Hand-over after the visit to the sputtering-machine builder.

They carry 150 mm wafers (57.5 mm flat) upright through a vacuum plenum on an index plate. Each station needs a heated wafer chuck assembly that bolts to the plenum wall, axis level, comes up behind the wafer, seals the station off and draws back. They want 60 a year; each makes about 100,000 strokes a year.

Fixed by their machine:
- Wall opening 280 mm; twelve 5/16 inch bolts on a 323.85 mm circle.
- The wafer holder's ring has a flat land, 254 to 280 mm in diameter, 70 mm inside the wall's outer face. The wafer's back is 15 mm further in, and clear over 148 mm for the last 5 mm.
- Services: compressed air 5.5 to 10 bar (1/4 tube), dry air 4 bar (1/4 tube), water 4 bar (3/8 tube), argon at 8 Torr, up to 40 sccm, with a pressure gauge line (1/4 face seals), 208 V at 6 A.
- A hose bracket up to 10 mm thick hangs on the rear.

Targets:
- Draw back at least 25 mm, so the index plate can turn.
- Stay shut at 5.5 bar air when the station is vented and the plenum is pumped.
- Surface behind the wafer from cold to 300 °C in 15 minutes, within 25 °C across it; back to 150 °C in 45 minutes.
- Heating stops by itself if their controller or the water fails.
- Plenum at 1e-7 mbar, baked at 120 °C.
- Heater replaceable without cutting a vacuum joint.
- 40 kg at most, for two people to lift.
- Build cost about $9,000.

We are a vacuum-equipment shop with sheet metal, welding, furnace brazing, lathes, mills, grinding and clean assembly. Regular suppliers do castings, forgings, mouldings, extrusions, printed parts, plating and springs.

---

## What pushes on a closed station

The seal on the holder's ring runs at about 265 mm diameter. With the station vented and the plenum pumped, the atmosphere pushes it open with 0.101 N/mm² × 55,400 mm² = 5.6 kN. The moving vacuum seal has air inside it, which helps to close: at 131 mm mean diameter it adds 1.4 kN. The drive must therefore give more than 4.2 kN at 5.5 bar, and survive 10 bar.

The same 1.4 kN is a hazard. If the air fails while the head is drawn back, vacuum pulls it into the index plate's path. If it fails while a vented station is shut, the 4.2 kN throws the head open, and the room's air rushes into the plenum past the hands of anyone at work there. So the elbow at each air port contains a pilot-operated check valve, which shuts the cylinder's air in until the other line is under pressure.

## One hole through the middle

Six tubes, a power cord and a thermocouple must follow the head. Their route decides the layout.

| Choice | Taken | Rejected, and why |
|---|---|---|
| Drive | One air cylinder with a hollow through-rod; all lines pass inside it, in air | Solid rod, lines beside it: close to the rod the cylinder is in their way, and further out each needs its own moving vacuum seal. Three small cylinders round a pipe: unequal friction tilts the rim |
| Bore | 127 mm | 101.6 mm gives 3.3 kN; with the 1.4 kN it is under 5.6 kN, so the station opens |
| Moving seal | Welded bellows | Sliding O-ring: carries air into a 1e-7 mbar plenum at every stroke |
| Housing | Aluminium, 4.7 kg | Stainless adds 9 kg and takes the unit to 43 kg |
| Body | Separate housing and tie-rod cylinder | One piece starts as a 61 kg billet, against the cost target |
| Disc cooling | Dry air | Water would boil at 300 °C |

The 127 mm bore, less a 50.7 mm rod and an 11.9 mm guide pin, leaves 10,540 mm². That gives 5.8 kN at 5.5 bar and 10.5 kN at 10 bar.

The rod's bore is 40 mm. The water tubes reach 19.1 mm from the axis, so they clear it by 0.9 mm.

## A cylinder that guides as well as pushes

The head overhangs the front bush, so the rod runs in two bronze bushes whose outer ends are 180 mm apart. With 0.12 mm of play, the most the fits allow, the rim can lean 0.18 mm across its seal. The O-ring stands 0.75 mm proud and takes that up.

A guide pin through the piston lets the head turn only by the pin's play, which limits the twist on the bellows. At 10 bar the 3.2 mm barrel wall carries 1.0 × 63.5 / 3.2 = 20 MPa; 6061-T6 yields at about 275. Even if the four outer of the six mounting bolts carry all the thrust, each takes 2.6 kN, or about 130 MPa, where even soft 316 yields at 205. Their preload must exceed that load, or the strokes will tire them; it is still to be set.

The stroke is 30 mm. The holder's ring stops the cup 1.5 mm before its end. Off the machine, a urethane bumper and a collar on the rod's tail stop it.

The bellows has 40 folds and works between 53 and 23 mm, or 0.75 mm a fold. Three holes in the cup let its inside breathe.

## Hot disc, cool seal

The face is 146 mm across. At 300 °C it grows by 0.7 mm, which leaves 0.65 mm a side in the holder's 148 mm. The clearance holes of the wall bolts and the chuck's screws can use that up, so the chuck must be centred as they are tightened. It stands 15 mm ahead of the cup's rim, at the wafer's back.

The disc hangs on a stainless skirt 0.8 mm thick and about 46 mm long, thickening to 2 mm at its hot root. With 250 K across it, about 45 W flows to the foot. An aluminium skirt of this shape would pass some nine times that. The disc's radius grows by 0.38 mm, and the skirt bends to allow it. I estimate up to 230 MPa at its roots at 350 °C, still to be tested. That is about twice the yield strength of 316L at that heat, so how many heatings the hot root lasts must be worked out before release, and the skirt reshaped if they are too few. A water-cooled copper ring on the foot protects the foot's O-ring.

The disc, cover, clamp plate and heater weigh about 3.5 kg. Reaching 300 °C takes 3.5 × 0.5 × 280 = 490 kJ, so 1,000 W needs 8 minutes, or 9 to 10 with the losses. 500 W would miss the 15. The current is 4.8 A.

Argon enters at the centre and spreads by three spokes to a ring groove. The groove ends at 64.5 mm radius, 4.8 mm inside the wafer's flat.

Two thermostats sit in series with the heater. The disc's opens at 380 °C if control fails; the cooling ring's opens at 150 °C if the water fails.

## Made sixty at a time

At 60 a year moulds and dies don't pay, except for the bellows' diaphragms, and a porous sand casting would leak. Everything large is cut from plate, bar or tube. Blocks, glands, rod bushes and bellows flanges are each used twice.

| Pieces | Material | Process and what it asks |
|---|---|---|
| Housing | 6061-T6 | Turned, milled; seal groove and bore in one chucking |
| Mounting plate, end plate, blocks | 6061-T6 | Milled from plate; each block's seat and spigot true to each other |
| Barrel | 6061-T6 | Turned from tube, honed; lead-ins for seals |
| Glands, piston, collar, step washers | 6061-T6 | Turned; standard O-ring grooves |
| Bushes | CuSn12 | Turned; press fits that hold at 120 °C |
| Rod | 304 | Turned from tube, chromed, ground; thread reliefs |
| Tie rods, guide pin, ring nuts | 303 | Turned |
| Cup | 304 | Turned, milled; drop hole for the dovetail cutter |
| Backplane, channel cover | 316L | Turned, milled, brazed together; round-ended grooves |
| Clamp plate | 304 | Turned, slotted into 12 springy tabs |
| Bellows; its flanges | 316L | Stamped diaphragms; turned flanges with a thin weld lip |
| Cooling ring, its cover | OFHC copper | Turned and milled; laser cut; brazed |
| Gas and cooling-air tubes | 316L | Sawn; tails bent after fitting, except the straight argon tube |
| Water tubes, housing's water loop | copper | Sawn, bent |
| Tube spacer; bumper | PTFE; urethane | Milled; cut from sheet |

Bought: heater, thermocouple, thermostats, terminals, plugs, tube fittings, check valves, pilot tubes, screws and seals. The O-rings are FKM throughout, because the bake warms the cylinder too.

## Building it from both ends

1. Press in the bushes, fit the seals and clamp the piston on the rod.
2. Stack the cylinder on its mounting plate and tighten the tie rods.
3. Weld the bellows to its flanges and screw it into the housing. Lay in the water loop and bolt the cylinder on.
4. Fit cup, nut, bumper and collar.
5. Braze the disc with its tubes; add thermostat, thermocouple, heater and clamp plate.
6. Wire the cooling ring, slide it over the tubes and close it.
7. Feed the straight tubes and leads through the rod and screw the chuck down. Then spread the outer tubes' ends and add fittings and plugs.

## Against the brief

One need is missed: the model below has no guard on the hot-air line, and that holds up its release. The line's route on the machine, its heat, and the guard's room beside the heater's cord, which loops close to the line, still have to be worked out.

| Target | Verdict |
|---|---|
| Draw back 25 mm | Met: 28.5 mm. The rim's O-ring ends 27.7 mm behind the land, the face 13.5 mm |
| Wall and wafer interfaces | Met if the chuck is centred when fitted: 275 mm lip in the 280 mm opening; hot face 0.65 mm a side clear of the holder and 15 mm ahead of the rim |
| Services | Met: 1/4 push-in, 1/4 and 3/8 compression and 1/4 face-seal fittings; 4.8 A |
| Shut when vented | To be tested: the forces leave 1.6 kN to spare before seal friction and the check valve's spring, which costs 0.1 kN for each 0.1 bar it takes to open, but that is only 1.9 N per mm of seal |
| 300 °C in 15 min | Met by calculation: under 10 min |
| Within 25 °C | To be tested; I expect the edge about 16 °C cooler |
| 150 °C in 45 min | To be tested; needs about 100 W on average |
| Heating stops on a fault | Two thermostats fitted; to be tested |
| 1e-7 mbar, 120 °C bake | To be tested, after a helium leak test. The urethane bumper and the air elbows' acetal collets don't stand 120 °C for long: they must be shown to stay cooler, or change material |
| 100,000 strokes a year | Life of the bellows and of the cylinder's sliding O-rings to be tested |
| Heater replaceable | No vacuum joint is cut, but the tube tails must be straightened and their nuts passed one by one through the rod; to be tried |
| 10 mm bracket | Met: the tie rods leave room for 19 mm |
| 40 kg | Met: 33.8 kg, calculated |
| $9,000 | Not costed; served by cutting from stock, repeated pieces and standard seals. Shop hours and suppliers' prices must be added up before release |

What these choices leave open (the machine's builder hasn't yet agreed to his part):
- The cylinder has no cushions, so the machine must throttle both air lines.
- The return port's check valve holds against the 1.4 kN, the clamping port's against the 4.2 kN. Each is opened through a 5/32 tube from a tee in the other air line; tubes and tees are to come in the box, but aren't in the model yet. A vented station needs 4,200 / 10,540 = 0.40 N/mm², or 4.0 bar, to stay shut; how long the trapped air holds it shut must be tested, the builder must be asked to have the machine vent the plenum before that time is up, and the air behind both valves must be bled off before work on the cylinder, but only with the plenum vented.
- The bake warms the air that these valves shut in: 10 bar at 20 °C would become 11 × 393 / 293 − 1 = 13.8 bar at 120 °C, and the cylinder is meant for 10. So before a bake the machine must lower its air to 7 bar, which becomes 9.7 bar, and move the head out and back once to let the old air go.
- Hoses and cables ride with the head and need loops for 30 mm.
- The cooling air leaves hot and needs a metal line. That line and its union need a guard that keeps hands off them through the whole stroke, and the air must blow out where nobody stands. Water must never enter that circuit.
- The power cord ends on the cooling ring, whose temperature facing the disc must be measured on the first unit.

design.py (build123d, millimetres) builds the pieces and their assembly, and ends with product, the parts list, where each made piece names the folder of its shop programs. Its other words: bodies: what moves as one, the first standing still; joins: how the copies of a body hold; joints: a tree, each at 0 in the pose drawn; holds_by: the pair that keeps a setting, or hand, or load; stops: copies that meet at the end of a range; springs: their two ends; order: each copy with the way it comes from, and how far; show: about six seconds of the product at work; stands: false if it is held, hung or bolted down; mounted: what a wall, door or bench holds; part_of: the larger machine; in_place: wound, tied or threaded where it sits; yearly: how many are made in a year; spec: the ratings, loads, sizes and flows of such a product; harnesses: wires and cables with their ends, holds and runs, cut to length; tolerances: datums, sizes and fits that matter, by piece. Part 1 of 2:

FILE: design.py
"""Heated 150 mm wafer chuck of a sputtering machine's plenum, on a hollow-rod air cylinder."""
from math import cos, radians, sin, sqrt, tan

from build123d import *


# The unit's own frame: Z along the rod toward the wafer, 0 at the housing's back; Y toward the air ports.
TILT = 18.3
EDGE, LEAD_IN = 0.5, 1  # broken edges; chamfers at threads and where seals pass
STROKE = 30
FINE = 1.5  # pitch of the rod's threads
RELIEF_W, RELIEF_DEPTH = 3, 1.1
M3_CLEAR, M4_CLEAR, M5_CLEAR, M5_HEAD = 3.4, 4.5, 5.5, 9.5
CORD, GROOVE_W, GROOVE_DEPTH = 2.5, 3.3, 2  # static O-rings of the cylinder
VAC_CORD, VAC_W, VAC_DEPTH = 3, 4, 2.3  # O-rings to vacuum
VAC_SLACK = 2 * (VAC_W - VAC_CORD)  # the air is inside these rings, so they lie on their groove's outer wall
DOVETAIL_MOUTH, DOVETAIL_ANGLE = 0.9, 30  # the mouth as a share of the cord, and the flanks' lean

# Cylinder: NFPA 5 inch bore, flange mount MF1
SQUARE, BLOCK_T, PLATE_T, PLATE_W = 139.7, 44.5, 15.9, 193.7
BARREL_D, BARREL_L = 133.4, 67
BORE, SPIGOT_D, SPIGOT_H, SPIGOT_LAND, CHAMBER_D = 127, 126.9, 6.5, 1.2, 76
TIE_D, TIE_P, TIE_CLEAR, TIE_PITCH, TIE_L = 12.7, 1.27, 13.1, 104.1, 234  # 1/2-20 UNF
TIE_FRONT, TIE_REAR, TIE_SUNK = 15.5, 50, 1  # thread lengths, and the tip under the plate's face
NUT_AF, NUT_H, SPARE_GAP, LOCK_T, WASHER_T = 19.05, 11.1, 10.5, 3.2, 2
BOLT_D, BOLT_P, BOLT_CLEAR, BOLT_SPAN, BOLT_LOCK_T = 6.35, 1.27, 6.8, 168.3, 1.6  # 1/4-20 UNC
STEP_D, STEP_H = 21.5, 6
STEP_HOLE, STEP_PILOT_D, STEP_PILOT_H = 14.3, 13.9, 6
PORT_D, PORT_P, PORT_Z = 21.3, 1.814, 27  # 1/2 NPT
PORT_DEPTH, PORT_CORE, PORT_TAPER, AIRWAY_D = 13, 18.3, 16, 10
PORT_END_D = PORT_D - PORT_DEPTH / PORT_TAPER
ELBOW_THREAD, ELBOW_P, ELBOW_H, REAR_ELBOW_TURN = 13.7, 1.411, 35, 23  # 1/4 NPT
VALVE_D, VALVE_Z, VALVE_H, PILOT_D, PILOT_DEPTH = 16, 26, 29, 4, 12  # the check valve in each air elbow; its pilot takes 5/32 tube
BOSS_D, BOSS_HOLE, BOSS_L, BOSS_EDGE = 79.34, 79.4, 15.9, 1.5
GLAND_D, GLAND_SEAT, GLAND_H, GLAND_GROOVE_Z, GLAND_BORE = 85.94, 86, 14, 5, 51.4
GLAND_L = GLAND_H + PLATE_T + BOSS_L
BUSH_D, BUSH_SEAT, BUSH_BORE, BUSH_L = 57.08, 57, 50.85, 26  # the bore closes to 50.8 when pressed in
ROD_SEAL_D, ROD_SEAL_W, ROD_SEAL_Z = 56.6, 4.7, 29.5
WIPER_D, WIPER_W, WIPER_Z, WIPER_THROAT = 60.4, 5.2, 38.4, 54.2  # groove for a 2 inch type H wiper
PISTON_D, PISTON_T, PISTON_BORE = 126.5, 23, 55
PISTON_SEAL_D, PISTON_SEAL_W, PISTON_SEAL_Z = 118, 7, 3.5
WEAR_D, WEAR_W, WEAR_Z, PISTON_GROOVE_Z = 123.9, 6.4, 13.5, 12
GUIDE_D, GUIDE_HOLE, GUIDE_AT, GUIDE_SUNK = 11.9, 12, (0, -48), 14  # keeps the head from turning
GUIDE_BUSH_D, GUIDE_SEAT, GUIDE_BUSH_L, GUIDE_SEAL_W, GUIDE_CLEAR = 16.05, 16, 14, 3.2, 12.5  # the bore closes by 0.03 when pressed in
FRONT_Z = -PLATE_T - BLOCK_T  # the barrel's front end
REAR_Z = FRONT_Z - BARREL_L - BLOCK_T  # the rear block's back
END_Z = REAR_Z - PLATE_T
PISTON_Z = FRONT_Z - BARREL_L + SPIGOT_H + STROKE
OVERRUN = FRONT_Z - SPIGOT_H - PISTON_Z - PISTON_T  # the bumper gives this much before the piston meets the front block
GUIDE_L = BARREL_L - 2 * SPIGOT_H + 2 * GUIDE_SUNK - 0.4

# Rod, stop collar and ring nuts
ROD_D, ROD_BORE, ROD_EDGE, TAIL_THREAD = 50.7, 40, 0.3, 48  # chrome adds 0.03 to the running diameter
RAMP_L = 4  # leads the rear seals from the thread up to the running diameter
HOOK_D, HOOK_DEPTH = 5, 5  # a hook spanner holds the rod by its shoulder
SHOULDER_D, SHOULDER_L, SEAT_D, PISTON_THREAD, NOSE_D, NOSE_THREAD = 60, 10, 54.95, 54, 46.95, 46
COLLAR_D, COLLAR_L, BUMPER_T = 63.5, 28, 10
BUMPER_BORE = 50  # grips the rod
SPANNER_D, SPANNER_DEPTH, SPANNER_CIRCLE = 3.5, 6, 57
PISTON_NUT_D, CUP_NUT_D, RING_NUT_T, NUT_PIN_D = 70, 62, 9, 4
BUMPER_Z = END_Z - BOSS_L - BUMPER_T
TAIL_Z = BUMPER_Z - COLLAR_L

# Housing
BODY_D, BODY_H, RIM_D, RIM_T, RIM_FILLET, BODY_EDGE = 293, 50.8, 338, 12.7, 3, 1
RIM_CIRCLE, RIM_HOLE, RIM_HOLES = 323.85, 8.7, 12  # the plenum wall's 5/16 bolts on 12.75 inch
HOUSING_H = BODY_H + RIM_T
HOUSING_BORE, FLOOR_T, WELL_D, WELL_Z = 277, 21, 150, 14
RIM_SEAL_D, RIM_CORD, RIM_SEAL_DEPTH = 290, 5.3, 4.2
RIM_NOTCH_W, RIM_NOTCH_DEPTH, RIM_NOTCH_ANGLES = 3, 2, (10, 190)  # lead helium to the seal in a leak test
BOLT_DEPTH, BRACKET_DEPTH, SCREW_SUNK = 13.5, 9, 6
TIE_AT = [(x * TIE_PITCH / 2, y * TIE_PITCH / 2) for x in (1, -1) for y in (1, -1)]
STEP_AT = [(x * BOLT_SPAN / 2, y * TIE_PITCH / 2) for x in (1, -1) for y in (1, -1)]
MIDDLE_AT = [(x * BOLT_SPAN / 2, 0) for x in (1, -1)]
M6_BRACKET_AT = [(x * 47, 119.5) for x in (1, -1)]
M4_BRACKET_AT = [(x * 25, y * 89) for x in (1, -1) for y in (1, -1)]
PIN_HOLE_AT, PIN_HOLE_D, PIN_HOLE_DEPTH = (-48, -82), 3, 6
LOOP_LEG_X, LOOP_LEG_Y, LOOP_ELBOW_Z, LOOP_ELBOW_TURNS = 16, -80.5, -143.5, (-30, -125)
LOOP_SIDE_X, LOOP_TOP_Y, LOOP_SLANT, LOOP_R, LOOP_GROOVE_W = 68, 62, 30, 19, 10
LOOP_WELL_D, LOOP_WELL_DEPTH = 12, 10.5  # where the legs rise

# Bellows
BELLOWS_D, BELLOWS_BORE, FLANGE_D, FLANGE_BASE_D, FLANGE_LIP, WELD_LIP_T = 144, 118, 144.6, 138, 2.5, 0.8
FLANGE_BOSS_D, FLANGE_T, FLANGE_BORE, FLANGE_CIRCLE, FLANGE_SCREWS, FLANGE_SEAL_D = 116, 7, 80.2, 94, 6, 106
FOLDS, PLY, BELLOWS_FREE = 40, 0.15, 46

# Cup
CUP_D, LIP_D, LIP_L, LIP_FILLET, CUP_FRONT_Z = 269, 275, 21, 2, 135
CUP_Z, CUP_BORE, CUP_FLOOR, POCKET_D, LEDGE_H = 72, 255, 9, 204, 20
HUB_D, HUB_L, HUB_BORE, NUT_WELL_D, CUP_SCREW_SUNK, LEDGE_TAP = 80, 7, 47, 66, 5, 10.5
VENT_D, VENT_CIRCLE, VENTS = 4, 73, 3  # the bellows breathes through the cup and the rod
CUP_SEAL_D, CUP_CORD, CUP_SEAL_DEPTH, DROP_HOLE = 262, 3.5, 2.75, 6.5  # the dovetail cutter enters by the drop hole
CUP_H = CUP_FRONT_Z - CUP_Z
CUP_NOTCHES = [(0, 4, 2.5), (180, 4, 2.5), (140, 3, 2)]  # angle, width, depth: less than the seal groove's
CUP_NOTCH_END = CUP_SEAL_D + CUP_CORD + 2  # they stop outside the line on which the O-ring seals
BELLOWS_L = CUP_Z - WELL_Z - 2 * FLANGE_LIP
SHOULDER_Z, NOSE_Z = PISTON_Z + PISTON_T, CUP_Z - HUB_L
# The rod's threads: diameter, tip, start of the relief
ROD_THREADS = [(TAIL_THREAD, TAIL_Z, BUMPER_Z - RELIEF_W + 1), (PISTON_THREAD, PISTON_Z - RING_NUT_T - 1, PISTON_Z - RELIEF_W + 1), (NOSE_THREAD, CUP_Z + RING_NUT_T, CUP_Z + RELIEF_W - 1)]

# Backplane, with heater and cooling ring
FACE_D, FACE_H, DISC_T, BACKPLANE_H = 146, 7, 10, 58  # for a 150 mm wafer
SKIRT_D, SKIRT_T, ROOT_T, TAPER_L, SKIRT_FILLET = 158, 0.8, 2, 20, 2  # the wall thickens toward its hot root
MOAT_W, WEB_T = 12, 1.5  # the skirt runs on through the foot, to a web that flexes with it
FOOT_D, FOOT_T, FOOT_CIRCLE, FOOT_SCREWS, FOOT_SEAL_D = 238, 11, 226, 12, 210
GAS_RING_D, GAS_W, GAS_DEPTH, GAS_HOLE, SOCKET_DEPTH = 126, 3, 1.5, 4.5, 6  # the ring lies well inside the SEMI M1 wafer's 57.5 flat
COVER_D, COVER_T, COVER_SEAT_D, COVER_SEAT_DEPTH, COVER_SPIGOT_H, COVER_PLAY = 148, 12, 130, 1, 2.5, 0.2
CHANNEL_R, CHANNEL_W, CHANNEL_DEPTH = 45, 5, 5
GAS_CLEAR = 8.5  # an air gap round each gas tube parts it from the channel's braze
HEATER_D, HEATER_BORE, HEATER_T, NEST_D, NEST_DEPTH = 122, 60, 8, 122.8, 1.5  # the cover's nest centres the heater
TERMINAL_R, TERMINAL_D, TERMINAL_H, INSULATOR_D, INSULATOR_H, LUG_SEAT = 34, 4, 20, 7, 12, 14
CLAMP_D, CLAMP_H, CLAMP_RIM_BORE, CLAMP_BORE, CLAMP_CIRCLE = 148, 14, 130, 80, 138
TABS, TAB_T, TAB_CIRCLE, PAD_D, PAD_H, SLOT_W, SLOT_END = 12, 1.5, 90, 100, 3, 4, 62.5  # the tabs are thick only at their screws
SENSOR_L, SENSOR_TAP, DISC_CUTOUT_AT, STUD_TAP = 6, 7.5, (-18, 0), 7  # inside the heater's ring
RING_D, RING_T, RING_CIRCLE, RING_SCREWS, RING_TAP, COUNTERSINK_D = 202, 10, 190, 8, 7.2, 9
RING_COVER_D, RING_COVER_T, RING_COVER_PLAY, WATER_R, WATER_W, WATER_DEPTH, WINDOW_D, WINDOW_AT = 160, 4, 0.6, 70, 8, 3.5, 52, (21, 0)
BACKPLANE_Z = CUP_Z + LEDGE_H
DISC_Z = BACKPLANE_H - DISC_T  # the disc's back, in the backplane
SEAT_Z, MOAT_D = DISC_Z + COVER_SEAT_DEPTH, SKIRT_D + 2 * MOAT_W
COVER_Z = BACKPLANE_Z + SEAT_Z - COVER_T
NEST_Z = COVER_Z + NEST_DEPTH

# Service tubes, 1/4 and 3/8 inch
SMALL, SMALL_WALL, SMALL_SOCKET, LARGE, LARGE_WALL, LARGE_SOCKET = 6.35, 0.9, 6.4, 9.525, 0.9, 9.6
BUNDLE_R, CLOCK, SPREAD_R = 14.3, -9, 40  # the tubes' circle; the head's turn about the rod; the tails' bends
GAUGE_ANGLE, COOLANT_ANGLE, WATER_ANGLE, SENSOR_ANGLE, POWER_ANGLE = 72, 28, 140, 252, -69
# Compression fittings by tube size: thread, nut across flats, nut length, body across flats, depth of the tube
FITTING = {SMALL: (11.1, 14.3, 12.7, 12.7, 15.5), LARGE: (14.3, 17.5, 14.2, 15.9, 16.8)}
ELBOW_REACH = 31
SEAL_L = 43  # face seal gland
SPACER_D, SPACER_T, SPACER_BORE, SMALL_CLEAR, LARGE_CLEAR, SPACER_IN = 39.5, 12, 6.2, 6.6, 9.8, 40

# The spacer's mouths for the tubes and the cord's sleeve: angles, width
SPACER_SLOTS = [((GAUGE_ANGLE, COOLANT_ANGLE, -COOLANT_ANGLE, POWER_ANGLE), 5), ((WATER_ANGLE, -WATER_ANGLE), 8)]

# Wiring
LEAD_D, LEAD_AT, SLEEVE_L, SHRINK_R = 4, (8.1, 0), 18, 40  # the thermocouple's lead, and the sleeves on it
SHEATH_D, SHEATH_ANGLE, SHEATH_NOTCH = 3.2, 236, 4  # its steel sheath: the side of the air inlet tube that it lies on, and its notch in the spacer
POWER_D, CORD_SLEEVE_L, BARE_L = 4.1, 87, 14  # the heater's cord, whose wires come out of their heat-shrink before the plug
SLEEVE_D = 6.5  # sleeving on the lead and the cord
SLEEVE_SEAT, CLIP_BORE, CLIP_R, CLIP_REACH, CLIP_T = 6.4, 3.9, 36, 9, 2  # the spacer squeezes the cord's sleeve, and the clip the cord
CORD_TIE_Z, SHEATH_TIE_Z, CABLE_TIE_STEP = 45, 55, 90  # cable ties in the rod
SPADE_W, SPADE_L, SPADE_T, LUG_T, LUG_LOCK_T = 6.3, 8, 0.8, 0.8, 0.8  # push-on tabs; ring lugs and their lock washers
CUTOUT_D, STANDOFF_D, CUTOUT_H, CUTOUT_TAB, WELD_TAB_X, WELD_TAB_W, EARTH_TAB_L, EARTH_TAB_H = 16, 12, 12, 16, 5, 4.8, 18, 4
# Radius and angle on the cooling ring of its cut-out, the stand-off, the cord's earth screw and the earth tab's
RING_POSTS = [(50, -137), (55, -8), (46, -40), (59, 70)]


def polar(r, angle):
    return r * cos(radians(angle)), r * sin(radians(angle))


def circle_of(d, count, start=0):
    return [polar(d / 2, start + 360 * k / count) for k in range(count)]


def dovetail(bore, cord, depth, z):
    """Corners (diameter, z) of a groove in the face at z that keeps its O-ring."""
    flare = 2 * depth * tan(radians(DOVETAIL_ANGLE))
    return [(bore + cord + side * (DOVETAIL_MOUTH * cord + flare * deep), z - depth * deep) for side, deep in ((-1, 0), (-1, 1), (1, 1), (1, 0))]


RIM_GROOVE, CUP_GROOVE = dovetail(RIM_SEAL_D, RIM_CORD, RIM_SEAL_DEPTH, HOUSING_H), dovetail(CUP_SEAL_D, CUP_CORD, CUP_SEAL_DEPTH, CUP_H)
DROP_AT = polar((CUP_SEAL_D + CUP_CORD) / 2, 90)
GAUGE_AT, SENSOR_AT = polar(BUNDLE_R, GAUGE_ANGLE), polar(BUNDLE_R, SENSOR_ANGLE)
COOLANT_AT = [polar(BUNDLE_R, a) for a in (COOLANT_ANGLE, -COOLANT_ANGLE)]
WATER_AT = [polar(BUNDLE_R, a) for a in (WATER_ANGLE, -WATER_ANGLE)]
TERMINAL_AT = [polar(TERMINAL_R, a) for a in (-15, 15, 70)]  # two live posts over the ring's window, and the earth stud
POWER_AT, POST_AT = polar(BUNDLE_R, POWER_ANGLE), [polar(*post) for post in RING_POSTS]
CLIP_AT = tuple(Vector(CLIP_R, -CLIP_REACH).rotate(Axis.Z, POWER_ANGLE))[:2]
SHEATH_OFF = (SMALL + SHEATH_D) / 2
SHEATH_AT = tuple(a + b for a, b in zip(COOLANT_AT[0], polar(SHEATH_OFF, SHEATH_ANGLE)))
VENT_AT = circle_of(VENT_CIRCLE, VENTS, 180 / FLANGE_SCREWS)
PIN_PITCH, PIN_SUNK = 5.08, 5
GAS_Z, COOLANT_Z, WATER_Z = BACKPLANE_Z + SEAT_Z + SOCKET_DEPTH, NEST_Z + SOCKET_DEPTH, BACKPLANE_Z - RING_T + RING_COVER_T
# diameter, wall, place, front end, end of the straight run, the bend's angle, the way it leans, length of the tail
TUBES = {
    "gas": (SMALL, SMALL_WALL, (0, 0), GAS_Z, -344, 0, 0, 0),
    "gauge": (SMALL, SMALL_WALL, GAUGE_AT, GAS_Z, -250, 14, 137, 51),
    "coolant in": (SMALL, SMALL_WALL, COOLANT_AT[0], COOLANT_Z, -246, 17, 93, 50),
    "coolant out": (SMALL, SMALL_WALL, COOLANT_AT[1], COOLANT_Z, -246, 11, 289, 58),
    "water in": (LARGE, LARGE_WALL, WATER_AT[0], WATER_Z, -252, 9, 165, 46),
    "water out": (LARGE, LARGE_WALL, WATER_AT[1], WATER_Z, -264, 15, 272, 29),
}


def section(*steps):
    """Half section of a round piece, from its corners (diameter, z)."""
    return Face(Wire.make_polygon([(d / 2, 0, z) for d, z in steps]))


def band(inner, outer, z, height):
    return section((inner, z), (outer, z), (outer, z + height), (inner, z + height))


def vacuum_groove(ring_bore):
    return band(ring_bore - VAC_SLACK, ring_bore + 2 * VAC_CORD, 0, VAC_DEPTH)


def rims(piece, *corners):
    """The round edges at these (diameter, z)."""
    return [e for e in piece.edges().filter_by(GeomType.CIRCLE) if any((e.arc_center - Vector(0, 0, z)).length + abs(2 * e.radius - d) < 0.001 for d, z in corners)]


def holes(places, d, z, depth):
    """Holes from z, upward for a positive depth."""
    with Locations(*[(x, y, z + depth / 2) for x, y in places]):
        Cylinder(d / 2, abs(depth), mode=Mode.SUBTRACT)


def hexagon(af, z, height):
    corner = af / cos(radians(30))
    bevel = (corner - af) / 3
    with BuildPart() as prism:
        with BuildSketch(Plane.XY.offset(z)):
            RegularPolygon(af / 2, 6, major_radius=False)
        extrude(amount=height)
        revolve(section((0, z), (af - 0.2, z), (corner + 0.2, z + bevel), (corner + 0.2, z + height - bevel), (af - 0.2, z + height), (0, z + height)), mode=Mode.INTERSECT)
    return prism.part


def channel_path(ports, radius):
    """From one port out to a circle, round it, and back to the other port."""
    x, y = ports[0]
    far = sqrt(radius**2 - y**2) * (1 if x > 0 else -1)
    return [(x, y), (far, y), (-radius if x > 0 else radius, 0), (far, -y), (x, -y)]


def channel(ports, radius, width):
    a, b, c, d, e = channel_path(ports, radius)
    with BuildSketch() as plan:
        SlotArc(Edge.make_three_point_arc(b, c, d), width)
        for start, end in ((a, b), (e, d)):
            with Locations((Vector(start) + Vector(end)) / 2):
                SlotCenterToCenter(abs(end[0] - start[0]), width)
    return plan.sketch


def loop_corners(z):
    half = [(LOOP_LEG_X, LOOP_LEG_Y, z), (LOOP_SIDE_X, LOOP_LEG_Y + (LOOP_SIDE_X - LOOP_LEG_X) * tan(radians(LOOP_SLANT)), z), (LOOP_SIDE_X, LOOP_TOP_Y, z)]
    return half + [(-x, y, z) for x, y, z in reversed(half)]


LOOP_END_Z = LOOP_ELBOW_Z + ELBOW_REACH - FITTING[LARGE][4]
LOOP_PATH = [(LOOP_LEG_X, LOOP_LEG_Y, LOOP_END_Z), *loop_corners(LOOP_GROOVE_W - LARGE / 2), (-LOOP_LEG_X, LOOP_LEG_Y, LOOP_END_Z)]


def make_housing():
    """Bolts to the plenum wall; the cup draws back into it."""
    with BuildPart() as housing:
        revolve(section((BOSS_HOLE, 0), (BODY_D, 0), (BODY_D, BODY_H), (RIM_D, BODY_H), (RIM_D, HOUSING_H), (HOUSING_BORE, HOUSING_H),
                        (HOUSING_BORE, FLOOR_T), (WELL_D, FLOOR_T), (WELL_D, WELL_Z), (BOSS_HOLE, WELL_Z)))
        fillet(rims(housing, (BODY_D, BODY_H), (HOUSING_BORE, FLOOR_T)), RIM_FILLET)
        chamfer(rims(housing, (BODY_D, 0)), BODY_EDGE)
        chamfer(rims(housing, (BOSS_HOLE, 0), (RIM_D, BODY_H), (RIM_D, HOUSING_H), (HOUSING_BORE, HOUSING_H)), EDGE)
        revolve(section(*RIM_GROOVE), mode=Mode.SUBTRACT)
        with BuildSketch(Plane.XY.offset(HOUSING_H)):
            with PolarLocations(RIM_D / 2, len(RIM_NOTCH_ANGLES), RIM_NOTCH_ANGLES[0]):
                Rectangle(RIM_D - RIM_SEAL_D - RIM_CORD, RIM_NOTCH_W)
        extrude(amount=-RIM_NOTCH_DEPTH, mode=Mode.SUBTRACT)
        holes(circle_of(RIM_CIRCLE, RIM_HOLES), RIM_HOLE, BODY_H, RIM_T)
        holes(STEP_AT + MIDDLE_AT, BOLT_D, 0, BOLT_DEPTH)
        holes(M6_BRACKET_AT, 6, 0, BRACKET_DEPTH)
        holes(M4_BRACKET_AT, 4, 0, BRACKET_DEPTH)
        holes([PIN_HOLE_AT], PIN_HOLE_D, 0, PIN_HOLE_DEPTH)
        holes(circle_of(FLANGE_CIRCLE, FLANGE_SCREWS), M5_CLEAR, 0, WELL_Z)
        holes(circle_of(FLANGE_CIRCLE, FLANGE_SCREWS), M5_HEAD, 0, SCREW_SUNK)
        corners = loop_corners(LOOP_GROOVE_W / 2)
        with BuildLine() as groove:
            FilletPolyline(corners, radius=LOOP_R)
        with BuildSketch(Plane(corners[0], x_dir=(0, 0, -1), z_dir=groove.wire() % 0)):
            Circle(LOOP_GROOVE_W / 2)
            Rectangle(LOOP_GROOVE_W, LOOP_GROOVE_W, align=(Align.MIN, Align.CENTER))
        sweep(path=groove.wire(), mode=Mode.SUBTRACT)
        holes([corners[0][:2], corners[-1][:2]], LOOP_WELL_D, 0, LOOP_WELL_DEPTH)
    return housing.part


def make_water_loop():
    """Cools the housing round the bellows' seal."""
    with BuildPart() as loop:
        with BuildLine() as path:
            FilletPolyline(LOOP_PATH, radius=LOOP_R)
        with BuildSketch(Plane(LOOP_PATH[0])):
            Circle(LARGE / 2)
            Circle(LARGE / 2 - LARGE_WALL, mode=Mode.SUBTRACT)
        sweep(path=path.wire())
    return loop.part


def make_mounting_plate():
    """Takes the tie rods, traps the front gland and covers the water loop."""
    with BuildPart() as plate:
        with BuildSketch():
            Rectangle(PLATE_W, SQUARE)
        extrude(amount=PLATE_T)
        holes([(0, 0)], BOSS_HOLE, 0, PLATE_T)
        chamfer(plate.edges().filter_by(Plane.XY), EDGE)
        holes(TIE_AT, TIE_D, 0, PLATE_T)
        holes(STEP_AT, STEP_HOLE, 0, PLATE_T)
        holes(MIDDLE_AT, BOLT_CLEAR, 0, PLATE_T)
    return plate.part


def make_end_plate():
    with BuildPart() as plate:
        with BuildSketch():
            Rectangle(SQUARE, SQUARE)
        extrude(amount=PLATE_T)
        holes([(0, 0)], BOSS_HOLE, 0, PLATE_T)
        chamfer(plate.edges().filter_by(Plane.XY), EDGE)
        holes(TIE_AT, TIE_CLEAR, 0, PLATE_T)
    return plate.part


def make_block():
    """Either end of the cylinder: gland seat on z = 0, spigot for the barrel on top, air port on +Y."""
    top = BLOCK_T + SPIGOT_H
    with BuildPart() as block:
        with BuildSketch():
            Rectangle(SQUARE, SQUARE)
        extrude(amount=BLOCK_T)
        chamfer(block.edges().filter_by(Plane.XY), EDGE)
        revolve(band(0, SPIGOT_D, BLOCK_T, SPIGOT_H))
        revolve(band(BORE - 2 * GROOVE_DEPTH, BORE, BLOCK_T + SPIGOT_LAND, GROOVE_W), mode=Mode.SUBTRACT)
        holes([(0, 0)], CHAMBER_D, 0, top)
        holes([(0, 0)], GLAND_SEAT, 0, GLAND_H)
        chamfer(rims(block, (SPIGOT_D, top), (GLAND_SEAT, 0)), EDGE)
        holes(TIE_AT, TIE_CLEAR, 0, BLOCK_T)
        holes([GUIDE_AT], GUIDE_HOLE, top, -GUIDE_SUNK)
        with Locations(Plane((0, SQUARE / 2, PORT_Z), z_dir=(0, 1, 0))):
            CounterBoreHole(AIRWAY_D / 2, PORT_END_D / 2, PORT_DEPTH, SQUARE / 2)
    return block.part


def make_barrel():
    with BuildPart() as barrel:
        revolve(band(BORE, BARREL_D, 0, BARREL_L))
        chamfer(rims(barrel, (BORE, 0), (BORE, BARREL_L)), LEAD_IN)
    return barrel.part


def make_tie_rod():
    with BuildPart() as rod:
        revolve(band(0, TIE_D, 0, TIE_L))
        chamfer(rims(rod, (TIE_D, 0), (TIE_D, TIE_L)), LEAD_IN)
    return rod.part


def make_gland():
    """Carries the rod's bush, seal and wiper; the front one's boss centres the cylinder in the housing."""
    with BuildPart() as gland:
        revolve(section((BUSH_SEAT, 0), (GLAND_D, 0), (GLAND_D, GLAND_H), (BOSS_D, GLAND_H), (BOSS_D, GLAND_L), (WIPER_THROAT, GLAND_L),
                        (WIPER_THROAT, WIPER_Z), (GLAND_BORE, WIPER_Z), (GLAND_BORE, BUSH_L), (BUSH_SEAT, BUSH_L)))
        chamfer(rims(gland, (BOSS_D, GLAND_L)), BOSS_EDGE)
        chamfer(rims(gland, (GLAND_D, 0), (BUSH_SEAT, 0), (WIPER_THROAT, GLAND_L)), EDGE)
        revolve(band(GLAND_SEAT - 2 * GROOVE_DEPTH, GLAND_SEAT, GLAND_GROOVE_Z, GROOVE_W), mode=Mode.SUBTRACT)
        revolve(band(0, ROD_SEAL_D, ROD_SEAL_Z, ROD_SEAL_W), mode=Mode.SUBTRACT)
        revolve(band(0, WIPER_D, WIPER_Z, WIPER_W), mode=Mode.SUBTRACT)
    return gland.part


def bush(bore, d, length):
    with BuildPart() as sleeve:
        revolve(band(bore, d, 0, length))
        chamfer(rims(sleeve, (d, 0), (d, length), (bore, 0), (bore, length)), EDGE)
    return sleeve.part


def make_rod_bush():
    return bush(BUSH_BORE, BUSH_D, BUSH_L)


def make_guide_bush():
    return bush(GUIDE_HOLE, GUIDE_BUSH_D, GUIDE_BUSH_L)


def make_guide_pin():
    with BuildPart() as pin:
        revolve(band(0, GUIDE_D, 0, GUIDE_L))
        chamfer(rims(pin, (GUIDE_D, 0), (GUIDE_D, GUIDE_L)), LEAD_IN)
    return pin.part


def make_step_washer():
    """Fits a 1/4 bolt to the plate's standard 9/16 hole."""
    with BuildPart() as washer:
        revolve(section((BOLT_CLEAR, -STEP_H), (STEP_D, -STEP_H), (STEP_D, 0), (STEP_PILOT_D, 0), (STEP_PILOT_D, STEP_PILOT_H), (BOLT_CLEAR, STEP_PILOT_H)))
        chamfer(rims(washer, (STEP_D, -STEP_H), (STEP_PILOT_D, STEP_PILOT_H)), EDGE)
    return washer.part


def make_rod():
    """Hollow, for the service lines and the bellows' air; the piston seats against its shoulder, the cup on its nose. The front seals go on over a fitting sleeve."""
    (_, tail, tail_end), (_, middle, middle_end), (_, nose, nose_end) = ROD_THREADS
    ramp = tail_end + RELIEF_W
    steps = [(TAIL_THREAD, tail, tail_end), (TAIL_THREAD - 2 * RELIEF_DEPTH, tail_end, ramp), (TAIL_THREAD, ramp), (ROD_D, ramp + RAMP_L, middle),
             (PISTON_THREAD, middle, middle_end), (PISTON_THREAD - 2 * RELIEF_DEPTH, middle_end, middle_end + RELIEF_W), (SEAT_D, middle_end + RELIEF_W, SHOULDER_Z),
             (SHOULDER_D, SHOULDER_Z, SHOULDER_Z + SHOULDER_L), (ROD_D, SHOULDER_Z + SHOULDER_L, NOSE_Z), (NOSE_D, NOSE_Z, nose_end - RELIEF_W),
             (NOSE_THREAD - 2 * RELIEF_DEPTH, nose_end - RELIEF_W, nose_end), (NOSE_THREAD, nose_end, nose)]
    with BuildPart() as rod:
        revolve(section((ROD_BORE, tail), *[(d, z) for d, *ends in steps for z in ends], (ROD_BORE, nose)))
        chamfer(rims(rod, *[(d, tip) for d, tip, _ in ROD_THREADS]), LEAD_IN)
        chamfer(rims(rod, (SEAT_D, middle_end + RELIEF_W), (ROD_D, NOSE_Z)), ROD_EDGE)
        chamfer(rims(rod, (ROD_BORE, tail), (ROD_BORE, nose)), EDGE)
        with Locations(Plane((0, -SHOULDER_D / 2, SHOULDER_Z + SHOULDER_L / 2), z_dir=(0, -1, 0))):
            Hole(HOOK_D / 2, HOOK_DEPTH)
    return rod.part


def make_piston():
    with BuildPart() as piston:
        revolve(band(PISTON_BORE, PISTON_D, 0, PISTON_T))
        chamfer(rims(piston, *[(d, z) for d in (PISTON_BORE, PISTON_D) for z in (0, PISTON_T)]), EDGE)
        revolve(band(PISTON_SEAL_D, BORE, PISTON_SEAL_Z, PISTON_SEAL_W), mode=Mode.SUBTRACT)
        revolve(band(WEAR_D, BORE, WEAR_Z, WEAR_W), mode=Mode.SUBTRACT)
        revolve(band(0, PISTON_BORE + 2 * GROOVE_DEPTH, PISTON_GROOVE_Z, GROOVE_W), mode=Mode.SUBTRACT)
        holes([GUIDE_AT], GUIDE_CLEAR, 0, PISTON_T)
        holes([GUIDE_AT], GUIDE_SEAT, 0, GUIDE_BUSH_L + GUIDE_SEAL_W)
    return piston.part


def ring_nut(thread, d):
    """Driven by a face pin spanner."""
    with BuildPart() as nut:
        revolve(band(thread, d, 0, RING_NUT_T))
        chamfer(rims(nut, (d, 0), (d, RING_NUT_T)), EDGE)
        holes(circle_of((thread + d) / 2, 4), NUT_PIN_D, RING_NUT_T, -SPANNER_DEPTH)
    return nut.part


def make_piston_nut():
    return ring_nut(PISTON_THREAD, PISTON_NUT_D)


def make_cup_nut():
    return ring_nut(NOSE_THREAD, CUP_NUT_D)


def make_collar():
    """With the bumper, it cushions the end of the stroke when the unit is off the machine."""
    with BuildPart() as collar:
        revolve(band(TAIL_THREAD, COLLAR_D, 0, COLLAR_L))
        chamfer(rims(collar, (COLLAR_D, 0), (COLLAR_D, COLLAR_L), (TAIL_THREAD, 0)), EDGE)
        holes(circle_of(SPANNER_CIRCLE, 4, 45), SPANNER_D, 0, SPANNER_DEPTH)
        with Locations(Plane((0, -COLLAR_D / 2, COLLAR_L / 2), z_dir=(0, -1, 0))):  # M5 set screw
            Hole(2.5, COLLAR_D / 2)
    return collar.part


def make_bumper():
    with BuildPart() as bumper:
        revolve(band(BUMPER_BORE, COLLAR_D, 0, BUMPER_T))
    return bumper.part


def make_bellows():
    """Edge-welded diaphragms; vacuum outside, air within."""
    with BuildPart() as bellows:
        revolve(band(BELLOWS_BORE, BELLOWS_D, 0, BELLOWS_L))
    return bellows.part


def make_bellows_flange():
    with BuildPart() as flange:
        revolve(section((FLANGE_BORE, 0), (FLANGE_BASE_D, 0), (FLANGE_BASE_D, FLANGE_LIP - WELD_LIP_T), (FLANGE_D, FLANGE_LIP - WELD_LIP_T), (FLANGE_D, FLANGE_LIP),
                        (FLANGE_BOSS_D, FLANGE_LIP), (FLANGE_BOSS_D, FLANGE_T), (FLANGE_BORE, FLANGE_T)))
        chamfer(rims(flange, (FLANGE_BORE, 0), (FLANGE_BOSS_D, FLANGE_T)), EDGE)
        revolve(vacuum_groove(FLANGE_SEAL_D), mode=Mode.SUBTRACT)
        holes(circle_of(FLANGE_CIRCLE, FLANGE_SCREWS), 5, 0, FLANGE_T)
    return flange.part


def make_cup():
    """Its rim presses the wafer holder's ring against the chamber wall."""
    with BuildPart() as cup:
        revolve(section((HUB_BORE, -HUB_L), (HUB_D, -HUB_L), (HUB_D, 0), (CUP_D, 0), (CUP_D, CUP_H - LIP_L), (LIP_D, CUP_H - LIP_L), (LIP_D, CUP_H), (CUP_BORE, CUP_H),
                        (CUP_BORE, LEDGE_H), (POCKET_D, LEDGE_H), (POCKET_D, CUP_FLOOR), (NUT_WELL_D, CUP_FLOOR), (NUT_WELL_D, 0), (HUB_BORE, 0)))
        fillet(rims(cup, (CUP_D, CUP_H - LIP_L)), LIP_FILLET)
        chamfer(rims(cup, (HUB_BORE, -HUB_L), (HUB_D, -HUB_L), (CUP_D, 0), (LIP_D, CUP_H - LIP_L), (LIP_D, CUP_H), (CUP_BORE, CUP_H), (POCKET_D, LEDGE_H)), EDGE)
        revolve(section(*CUP_GROOVE), mode=Mode.SUBTRACT)
        holes([DROP_AT], DROP_HOLE, CUP_H, -CUP_SEAL_DEPTH)
        for angle, width, depth in CUP_NOTCHES:
            with BuildSketch(Plane.XY.offset(CUP_H)):
                with PolarLocations(LIP_D / 2, 1, angle):
                    SlotOverall(LIP_D - CUP_NOTCH_END, width)
            extrude(amount=-depth, mode=Mode.SUBTRACT)
        holes(circle_of(FOOT_CIRCLE, FOOT_SCREWS, CLOCK), 5, LEDGE_H, -LEDGE_TAP)
        holes(circle_of(FLANGE_CIRCLE, FLANGE_SCREWS), M5_CLEAR, 0, CUP_FLOOR)
        holes(circle_of(FLANGE_CIRCLE, FLANGE_SCREWS), M5_HEAD, CUP_FLOOR, -CUP_SCREW_SUNK)
        holes(VENT_AT, VENT_D, -HUB_L, HUB_L + CUP_FLOOR)
    return cup.part


def make_backplane():
    """Gas grooves in the wafer's face, and a long thin skirt that takes up the disc's growth and keeps its heat from the foot."""
    step, bore, root = BACKPLANE_H - FACE_H, SKIRT_D - 2 * SKIRT_T, SKIRT_D - 2 * ROOT_T
    with BuildPart() as plane:
        revolve(section((bore, 0), (FOOT_D, 0), (FOOT_D, FOOT_T), (MOAT_D, FOOT_T), (MOAT_D, WEB_T), (SKIRT_D, WEB_T), (SKIRT_D, step), (FACE_D, step), (FACE_D, BACKPLANE_H),
                        (0, BACKPLANE_H), (0, SEAT_Z), (COVER_SEAT_D, SEAT_Z), (COVER_SEAT_D, DISC_Z), (root, DISC_Z), (bore, DISC_Z - TAPER_L)))
        fillet(rims(plane, (MOAT_D, WEB_T), (SKIRT_D, WEB_T), (FACE_D, step), (root, DISC_Z)), SKIRT_FILLET)
        chamfer(rims(plane, (bore, 0), (FOOT_D, 0), (FOOT_D, FOOT_T), (SKIRT_D, step), (FACE_D, BACKPLANE_H)), EDGE)
        revolve(vacuum_groove(FOOT_SEAL_D), mode=Mode.SUBTRACT)
        with BuildSketch(Plane.XY.offset(BACKPLANE_H)):
            Circle((GAS_RING_D + GAS_W) / 2)
            Circle((GAS_RING_D - GAS_W) / 2, mode=Mode.SUBTRACT)
            with PolarLocations(GAS_RING_D / 4, 3, GAUGE_ANGLE):
                Rectangle(GAS_RING_D / 2, GAS_W)
        extrude(amount=-GAS_DEPTH, mode=Mode.SUBTRACT)
        holes([(0, 0), GAUGE_AT], GAS_HOLE, SEAT_Z, DISC_T)
        holes([(0, 0), GAUGE_AT], SMALL_SOCKET, SEAT_Z, SOCKET_DEPTH)
        holes(circle_of(RING_CIRCLE, RING_SCREWS), 4, 0, RING_TAP)
        holes(circle_of(FOOT_CIRCLE, FOOT_SCREWS), M5_CLEAR, 0, FOOT_T)
    return plane.part


def make_channel_cover():
    """Brazed behind the disc: the cooling air's channel in its front, the heater's nest in its back."""
    spigot, shoulder = COVER_SEAT_D - COVER_PLAY, COVER_T - COVER_SPIGOT_H
    with BuildPart() as cover:
        revolve(section((0, NEST_DEPTH), (NEST_D, NEST_DEPTH), (NEST_D, 0), (COVER_D, 0), (COVER_D, shoulder), (spigot, shoulder), (spigot, COVER_T), (0, COVER_T)))
        chamfer(rims(cover, (COVER_D, 0), (COVER_D, shoulder)), EDGE)
        extrude(channel(COOLANT_AT, CHANNEL_R, CHANNEL_W).moved(Pos(Z=COVER_T)), CHANNEL_DEPTH, dir=(0, 0, -1), mode=Mode.SUBTRACT)
        holes(COOLANT_AT, SMALL_SOCKET, NEST_DEPTH, SOCKET_DEPTH)
        holes([(0, 0), GAUGE_AT], GAS_CLEAR, 0, COVER_T)
        holes([SENSOR_AT], 6, NEST_DEPTH, SENSOR_TAP)
        holes([DISC_CUTOUT_AT], 4, NEST_DEPTH, STUD_TAP)
        holes(circle_of(CLAMP_CIRCLE, TABS), 5, 0, shoulder)
    return cover.part


def make_clamp_plate():
    """Each tab springs on its own: its screw, set an eighth of a turn past touching, presses the heater into its nest."""
    floor = PAD_H + TAB_T
    with BuildPart() as plate:
        revolve(section((CLAMP_BORE, 0), (PAD_D, 0), (PAD_D, PAD_H), (CLAMP_D, PAD_H), (CLAMP_D, CLAMP_H), (CLAMP_RIM_BORE, CLAMP_H), (CLAMP_RIM_BORE, floor), (CLAMP_BORE, floor)))
        chamfer(rims(plate, (CLAMP_BORE, 0), (PAD_D, 0), (CLAMP_D, PAD_H), (CLAMP_D, CLAMP_H)), EDGE)
        with BuildSketch():
            with PolarLocations((SLOT_END + CLAMP_BORE / 2 - SLOT_W) / 2, TABS, 180 / TABS):
                SlotCenterToCenter(SLOT_END - CLAMP_BORE / 2 + SLOT_W, SLOT_W)
        extrude(amount=floor, mode=Mode.SUBTRACT)
        holes(circle_of(CLAMP_CIRCLE, TABS), M5_CLEAR, 0, CLAMP_H)
        holes(circle_of(TAB_CIRCLE, TABS), 4, 0, floor)
    return plate.part


def make_cooling_ring():
    """Keeps the backplane's flange and its O-ring cool; the other lines pass through its window."""
    with BuildPart() as ring:
        revolve(section((0, RING_COVER_T), (RING_COVER_D, RING_COVER_T), (RING_COVER_D, 0), (RING_D, 0), (RING_D, RING_T), (0, RING_T)))
        extrude(channel(WATER_AT, WATER_R, WATER_W).moved(Pos(Z=RING_COVER_T)), WATER_DEPTH, dir=(0, 0, 1), mode=Mode.SUBTRACT)
        holes([WINDOW_AT], WINDOW_D, 0, RING_T)
        chamfer(ring.faces().sort_by(Axis.Z)[-1].inner_wires().edges(), EDGE)
        holes(POST_AT, 4, 0, RING_T)
        holes([CLIP_AT], 3, 0, RING_T)
        with Locations(Rot(X=180)), PolarLocations(RING_CIRCLE / 2, RING_SCREWS):
            CounterSinkHole(M4_CLEAR / 2, COUNTERSINK_D / 2, RING_T, 90)
    return ring.part


def make_ring_cover():
    with BuildPart() as cover:
        revolve(band(0, RING_COVER_D - RING_COVER_PLAY, 0, RING_COVER_T))
        holes([WINDOW_AT], WINDOW_D, 0, RING_COVER_T)
        holes(WATER_AT, LARGE_SOCKET, 0, RING_COVER_T)
        holes([*POST_AT, CLIP_AT], M5_CLEAR, 0, RING_COVER_T)
    return cover.part


def make_tube_spacer():
    """Sits on the gas tube and keeps the others, which clip in from its rim, off the rod's bore. It grips the cord's sleeve; the air inlet tube shuts the thermocouple's sheath in its notch; the bellows' air passes by the mouths."""
    with BuildPart() as spacer:
        revolve(band(SPACER_BORE, SPACER_D, 0, SPACER_T))
        chamfer(rims(spacer, (SPACER_D, 0), (SPACER_D, SPACER_T)), EDGE)
        holes([GAUGE_AT, *COOLANT_AT], SMALL_CLEAR, 0, SPACER_T)
        holes(WATER_AT, LARGE_CLEAR, 0, SPACER_T)
        holes([POWER_AT], SLEEVE_SEAT, 0, SPACER_T)
        with BuildSketch():
            with Locations(Pos(*COOLANT_AT[0]) * Rot(Z=SHEATH_ANGLE) * Pos(SHEATH_OFF / 2)):
                SlotCenterToCenter(SHEATH_OFF, SHEATH_NOTCH)
            for angles, width in SPACER_SLOTS:
                with Locations(*[Rot(Z=angle) * Pos(BUNDLE_R + SPACER_D / 2) for angle in angles]):
                    SlotCenterToCenter(SPACER_D, width)
        extrude(amount=SPACER_T, mode=Mode.SUBTRACT)
    return spacer.part


def tube_path(name):
    """From the front end at the origin down -Z; the tail leans toward +X."""
    _, _, _, front, bend, angle, _, tail = TUBES[name]
    with BuildLine(Plane.XZ) as path:
        run = Line((0, 0), (0, bend - front))
        if angle:
            turn = JernArc(run @ 1, run % 1, SPREAD_R, angle)
            Line(turn @ 1, turn @ 1 + (turn % 1) * tail)
    return path.wire()


def make_tube(name):
    d, wall = TUBES[name][:2]
    path = tube_path(name)
    with BuildPart() as tube:
        with BuildSketch():
            Circle(d / 2)
            Circle(d / 2 - wall, mode=Mode.SUBTRACT)
        sweep(path=path)
    return tube.part


# Bought parts
def make_o_ring(bore, cord):
    with BuildPart() as ring:
        Torus((bore + cord) / 2, cord / 2)
    return ring.part


def make_ring(bore, d, height, slit=0):
    with BuildPart() as ring:
        revolve(band(bore, d, 0, height))
        if slit:
            with Locations((0, -d / 2, height / 2)):
                Box(slit, d, 3 * height, rotation=(0, 35, 0), mode=Mode.SUBTRACT)
    return ring.part


def make_nut(d, af, height):
    with BuildPart() as nut:
        add(hexagon(af, 0, height))
        holes([(0, 0)], d, 0, height)
    return nut.part


def make_bolt(length):
    with BuildPart() as bolt:
        add(hexagon(11.1, 0, 4))
        revolve(band(0, BOLT_D, 0, -length))
    return bolt.part

def make_cap_screw(length, vent=0, d=5):
    """ISO 4762."""
    head, key = {3: (5.5, 2.5), 4: (7, 3), 5: (8.5, 4)}[d]
    with BuildPart() as screw:
        revolve(section((vent, -length), (d, -length), (d, 0), (head, 0), (head, d), (vent, d)))
        chamfer(rims(screw, (d, -length), (head, d)), d / 10)
        with BuildSketch(Plane.XY.offset(d)):
            RegularPolygon(key / 2, 6, major_radius=False)
        extrude(amount=-d / 2, mode=Mode.SUBTRACT)
    return screw.part


def make_set_screw(d, length):
    """ISO 4026."""
    with BuildPart() as screw:
        revolve(band(0, d, 0, -length))
        chamfer(rims(screw, (d, -length)), EDGE)
        with BuildSketch():
            RegularPolygon(d / 4, 6, major_radius=False)
        extrude(amount=-d / 2, mode=Mode.SUBTRACT)
    return screw.part


def make_countersunk_screw():
    """ISO 10642 M4x16."""
    with BuildPart() as screw:
        revolve(section((0, -16), (4, -16), (4, -2.48), (8.96, 0), (0, 0)))
        with BuildSketch():
            RegularPolygon(1.25, 6, major_radius=False)
        extrude(amount=-1.8, mode=Mode.SUBTRACT)
    return screw.part


def make_air_bushing():
    with BuildPart() as bushing:
        revolve(section((0, -9), (PORT_END_D, -9), (PORT_END_D, 3), (PORT_D, 10), (0, 10)))
        add(hexagon(22.2, 10, 6))
        holes([(0, 0)], ELBOW_THREAD, -9, 25)
    return bushing.part


def make_collet():
    with BuildPart() as collet:
        revolve(section((SMALL, -7), (9.5, -7), (9.5, -5), (8, -5), (8, 0), (9.5, 0), (9.5, 5), (SMALL, 5)))
    return collet.part


def make_air_elbow():
    """With a pilot-operated check valve, drawn open: the pilot's tube enters on top, the bleed screw stands opposite the air tube."""
    corner = Plane((0, 0, ELBOW_H), z_dir=(1, 0, 0))
    with BuildPart() as elbow:
        revolve(section((0, 7), (ELBOW_THREAD, 7), (ELBOW_THREAD, 17), (12.4, 17), (12.4, ELBOW_H), (0, ELBOW_H)))
        add(hexagon(14.3, 17, 8))
        with Locations(corner):
            Sphere(6.5)
        revolve(section((0, 0), (12, 0), (12, 9), (14.5, 9), (14.5, 25), (0, 25)).moved(corner.location), Axis(corner.origin, corner.z_dir))
        revolve(band(0, VALVE_D, VALVE_Z, VALVE_H))
        with Locations(Plane((0, 0, ELBOW_H), z_dir=(-1, 0, 0))):
            Cylinder(2.5, VALVE_D / 2 + 3, align=(Align.CENTER, Align.CENTER, Align.MIN))
        holes([(0, 0)], PILOT_D, VALVE_Z + VALVE_H, -PILOT_DEPTH)
        holes([(0, 0)], 6, 7, ELBOW_H - 4)
        with Locations(corner):
            Cylinder(SMALL / 2, 25, align=(Align.CENTER, Align.CENTER, Align.MIN), mode=Mode.SUBTRACT)
        add(make_collet().moved(corner.location * Pos(Z=25)), mode=Mode.SUBTRACT)
    return elbow.part


def fitting_end(d, nut):
    """One end of a compression fitting: the tube's stop on z = 0, the mouth up."""
    thread, af, nut_l, _, depth = FITTING[d]
    with BuildPart() as end:
        revolve(section((0, -1), (thread - 2, -1), (thread - 2, 1), (thread, 1), (thread, depth - 7), (0, depth - 7)))
        if nut:
            add(hexagon(af, depth - nut_l + 0.5, nut_l - 2.5))
            revolve(section((0, depth - 2), (af - 1, depth - 2), (af - 1, depth - 1), (af - 3, depth), (0, depth)))
        else:
            revolve(section((0, depth - 10), (d, depth - 10), (thread - 2, depth - 7), (0, depth - 7)), mode=Mode.SUBTRACT)
        holes([(0, 0)], d, 0, depth)
    return end.part


def make_union(d, outer_nut=True):
    """The tube comes from -Z and stops at the origin."""
    with BuildPart() as union:
        add(hexagon(FITTING[d][3], 0.5, 6))
        add(fitting_end(d, True), rotation=(180, 0, 0))
        with Locations((0, 0, 9 if d == LARGE else 8)):
            add(fitting_end(d, outer_nut))
        revolve(band(0, FITTING[d][0] - 2, 6, 2))
        holes([(0, 0)], 0.75 * d, -1, 11)
    return union.part


def make_water_elbow():
    """The tube comes from +Z, the outlet points along +X."""
    stop = ELBOW_REACH - FITTING[LARGE][4]
    with BuildPart() as elbow:
        with BuildSketch(Plane.XZ):
            Polygon((-6.5, -3), (-3, -6.5), (stop - 1, -6.5), (stop - 1, 6.5), (6.5, 6.5), (6.5, stop - 1), (-6.5, stop - 1), align=None)
        extrude(amount=6.4, both=True)
        for place, nut in ((Location(), True), (Rot(Y=90), False)):
            add(fitting_end(LARGE, nut).moved(place * Pos(Z=stop)))
        for place in (Location(), Rot(Y=90)):
            with Locations(place * Pos(Z=stop / 2 - 1)):
                Cylinder(3.5, stop + 4, mode=Mode.SUBTRACT)
    return elbow.part


def make_face_seal():
    """Face seal 1/4 male: weld gland and nut, the weld end at the origin."""
    tip = SEAL_L - 0.4
    with BuildPart() as seal:
        revolve(section((0, 0), (SMALL, 0), (SMALL, SEAL_L - 18), (14.29, SEAL_L - 18), (14.29, SEAL_L - 5.8), (12.2, SEAL_L - 4.8), (12.2, tip), (0, tip)))
        add(hexagon(15.9, SEAL_L - 22.7, 7))
        with Locations((0, 0, SEAL_L - 0.8)):
            Torus(7.85 / 2, 0.8)
        holes([(0, 0)], 4.6, 0, SEAL_L)
    return seal.part


def make_heater():
    """Each M4 post has a fixed hexagon that seats its lug and takes the second spanner."""
    with BuildPart() as heater:
        revolve(band(HEATER_BORE, HEATER_D, 0, HEATER_T))
        with BuildSketch():
            with Locations(*TERMINAL_AT):
                Circle(TERMINAL_D / 2)
        extrude(amount=-TERMINAL_H)
        with Locations(*TERMINAL_AT):
            add(hexagon(7, -LUG_SEAT, LUG_SEAT - INSULATOR_H))
    return heater.part


def make_thermocouple():
    with BuildPart() as sensor:
        revolve(section((0, -SENSOR_L), (6, -SENSOR_L), (6, 0), (4, 0), (4, 10), (0, 10)))
        add(hexagon(10, 0, 4))
    return sensor.part


def make_tab_post(d, upright=False):
    """A snap-action thermostat or a stand-off, on an M4 stud: two flat push-on tabs, or upright weld tabs that clear the tubes as it is screwed in."""
    with BuildPart() as post:
        revolve(section((0, -6), (4, -6), (4, 0), (d, 0), (d, CUTOUT_H), (0, CUTOUT_H)))
        add(hexagon(d + 1, 0, 3))
        with BuildSketch(Plane.XY.offset(CUTOUT_H)):
            with PolarLocations(WELD_TAB_X if upright else CUTOUT_TAB - 6, 2):
                Rectangle(*((SPADE_T, WELD_TAB_W) if upright else (12, SPADE_W)))
        extrude(amount=SPADE_L if upright else SPADE_T)
    return post.part


def make_earth_tab():
    """Cranked push-on tab; its screw stands on the origin."""
    root = EARTH_TAB_L - SPADE_L
    underside = [(-4, 0), (root - EARTH_TAB_H, 0), (root, EARTH_TAB_H), (EARTH_TAB_L, EARTH_TAB_H)]
    with BuildPart() as tab:
        with BuildSketch(Plane.XZ):
            Polygon(*underside, *[(x, z + SPADE_T) for x, z in reversed(underside)], align=None)
        extrude(amount=SPADE_W / 2, both=True)
        revolve(band(0, 9, 0, SPADE_T))
        holes([(0, 0)], M4_CLEAR, 0, SPADE_T)
    return tab.part


def make_cord_clip():
    """P-clip; its screw stands on the origin."""
    with BuildPart() as clip:
        with BuildSketch(Plane.YZ):
            Polygon((-5, 0), (CLIP_REACH, 0), (CLIP_REACH, CLIP_T), (-5, CLIP_T), align=None)
            with Locations((CLIP_REACH, (POWER_D + CLIP_T) / 2)):
                Circle((POWER_D + CLIP_T) / 2)
                Circle(CLIP_BORE / 2, mode=Mode.SUBTRACT)
        extrude(amount=5, both=True)
        holes([(0, 0)], M3_CLEAR, 0, CLIP_T)
    return clip.part


def make_cord_sleeve():
    """Its nose leads it into the spacer."""
    with BuildPart() as sleeve:
        revolve(band(POWER_D, SLEEVE_D, 0, CORD_SLEEVE_L))
        chamfer(rims(sleeve, (SLEEVE_D, 0)), LEAD_IN)
    return sleeve.part


def make_lead_shrink(corners):
    """Heavy-wall heat-shrink that keeps the thermocouple's lead from kinking behind the transition."""
    with BuildPart() as shrink:
        with BuildLine() as path:
            FilletPolyline(corners, radius=SHRINK_R)
        with BuildSketch():
            Circle(SLEEVE_D / 2)
            Circle(LEAD_D / 2, mode=Mode.SUBTRACT)
        sweep(path=path.wire())
    return shrink.part


def make_sensor_plug():
    """Miniature type K connector; the lead enters at the origin."""
    with BuildPart() as plug:
        with BuildSketch(Plane.XZ):
            RectangleRounded(17, 26, 1.5, align=(Align.CENTER, Align.MIN))
        extrude(amount=4, both=True)
        with BuildSketch(Plane.XZ.offset(4)):
            with Locations((0, 17)):
                Circle(2.2)
            with Locations((-5.5, 4), (5.5, 4)):
                Circle(1.5)
        extrude(amount=-1.5, mode=Mode.SUBTRACT)
        with BuildSketch(Plane.XY.offset(26)):
            with GridLocations(7.9, 0, 2, 1):
                Rectangle(3.2, 1)
        extrude(amount=-11, mode=Mode.SUBTRACT)
        with BuildSketch(Plane.XZ.offset(1.5)):  # the lid's seam
            with Locations((0, 13)):
                Rectangle(17, 26)
                RectangleRounded(16.4, 25.4, 1.2, mode=Mode.SUBTRACT)
        extrude(amount=0.3, mode=Mode.SUBTRACT)
    return plug.part
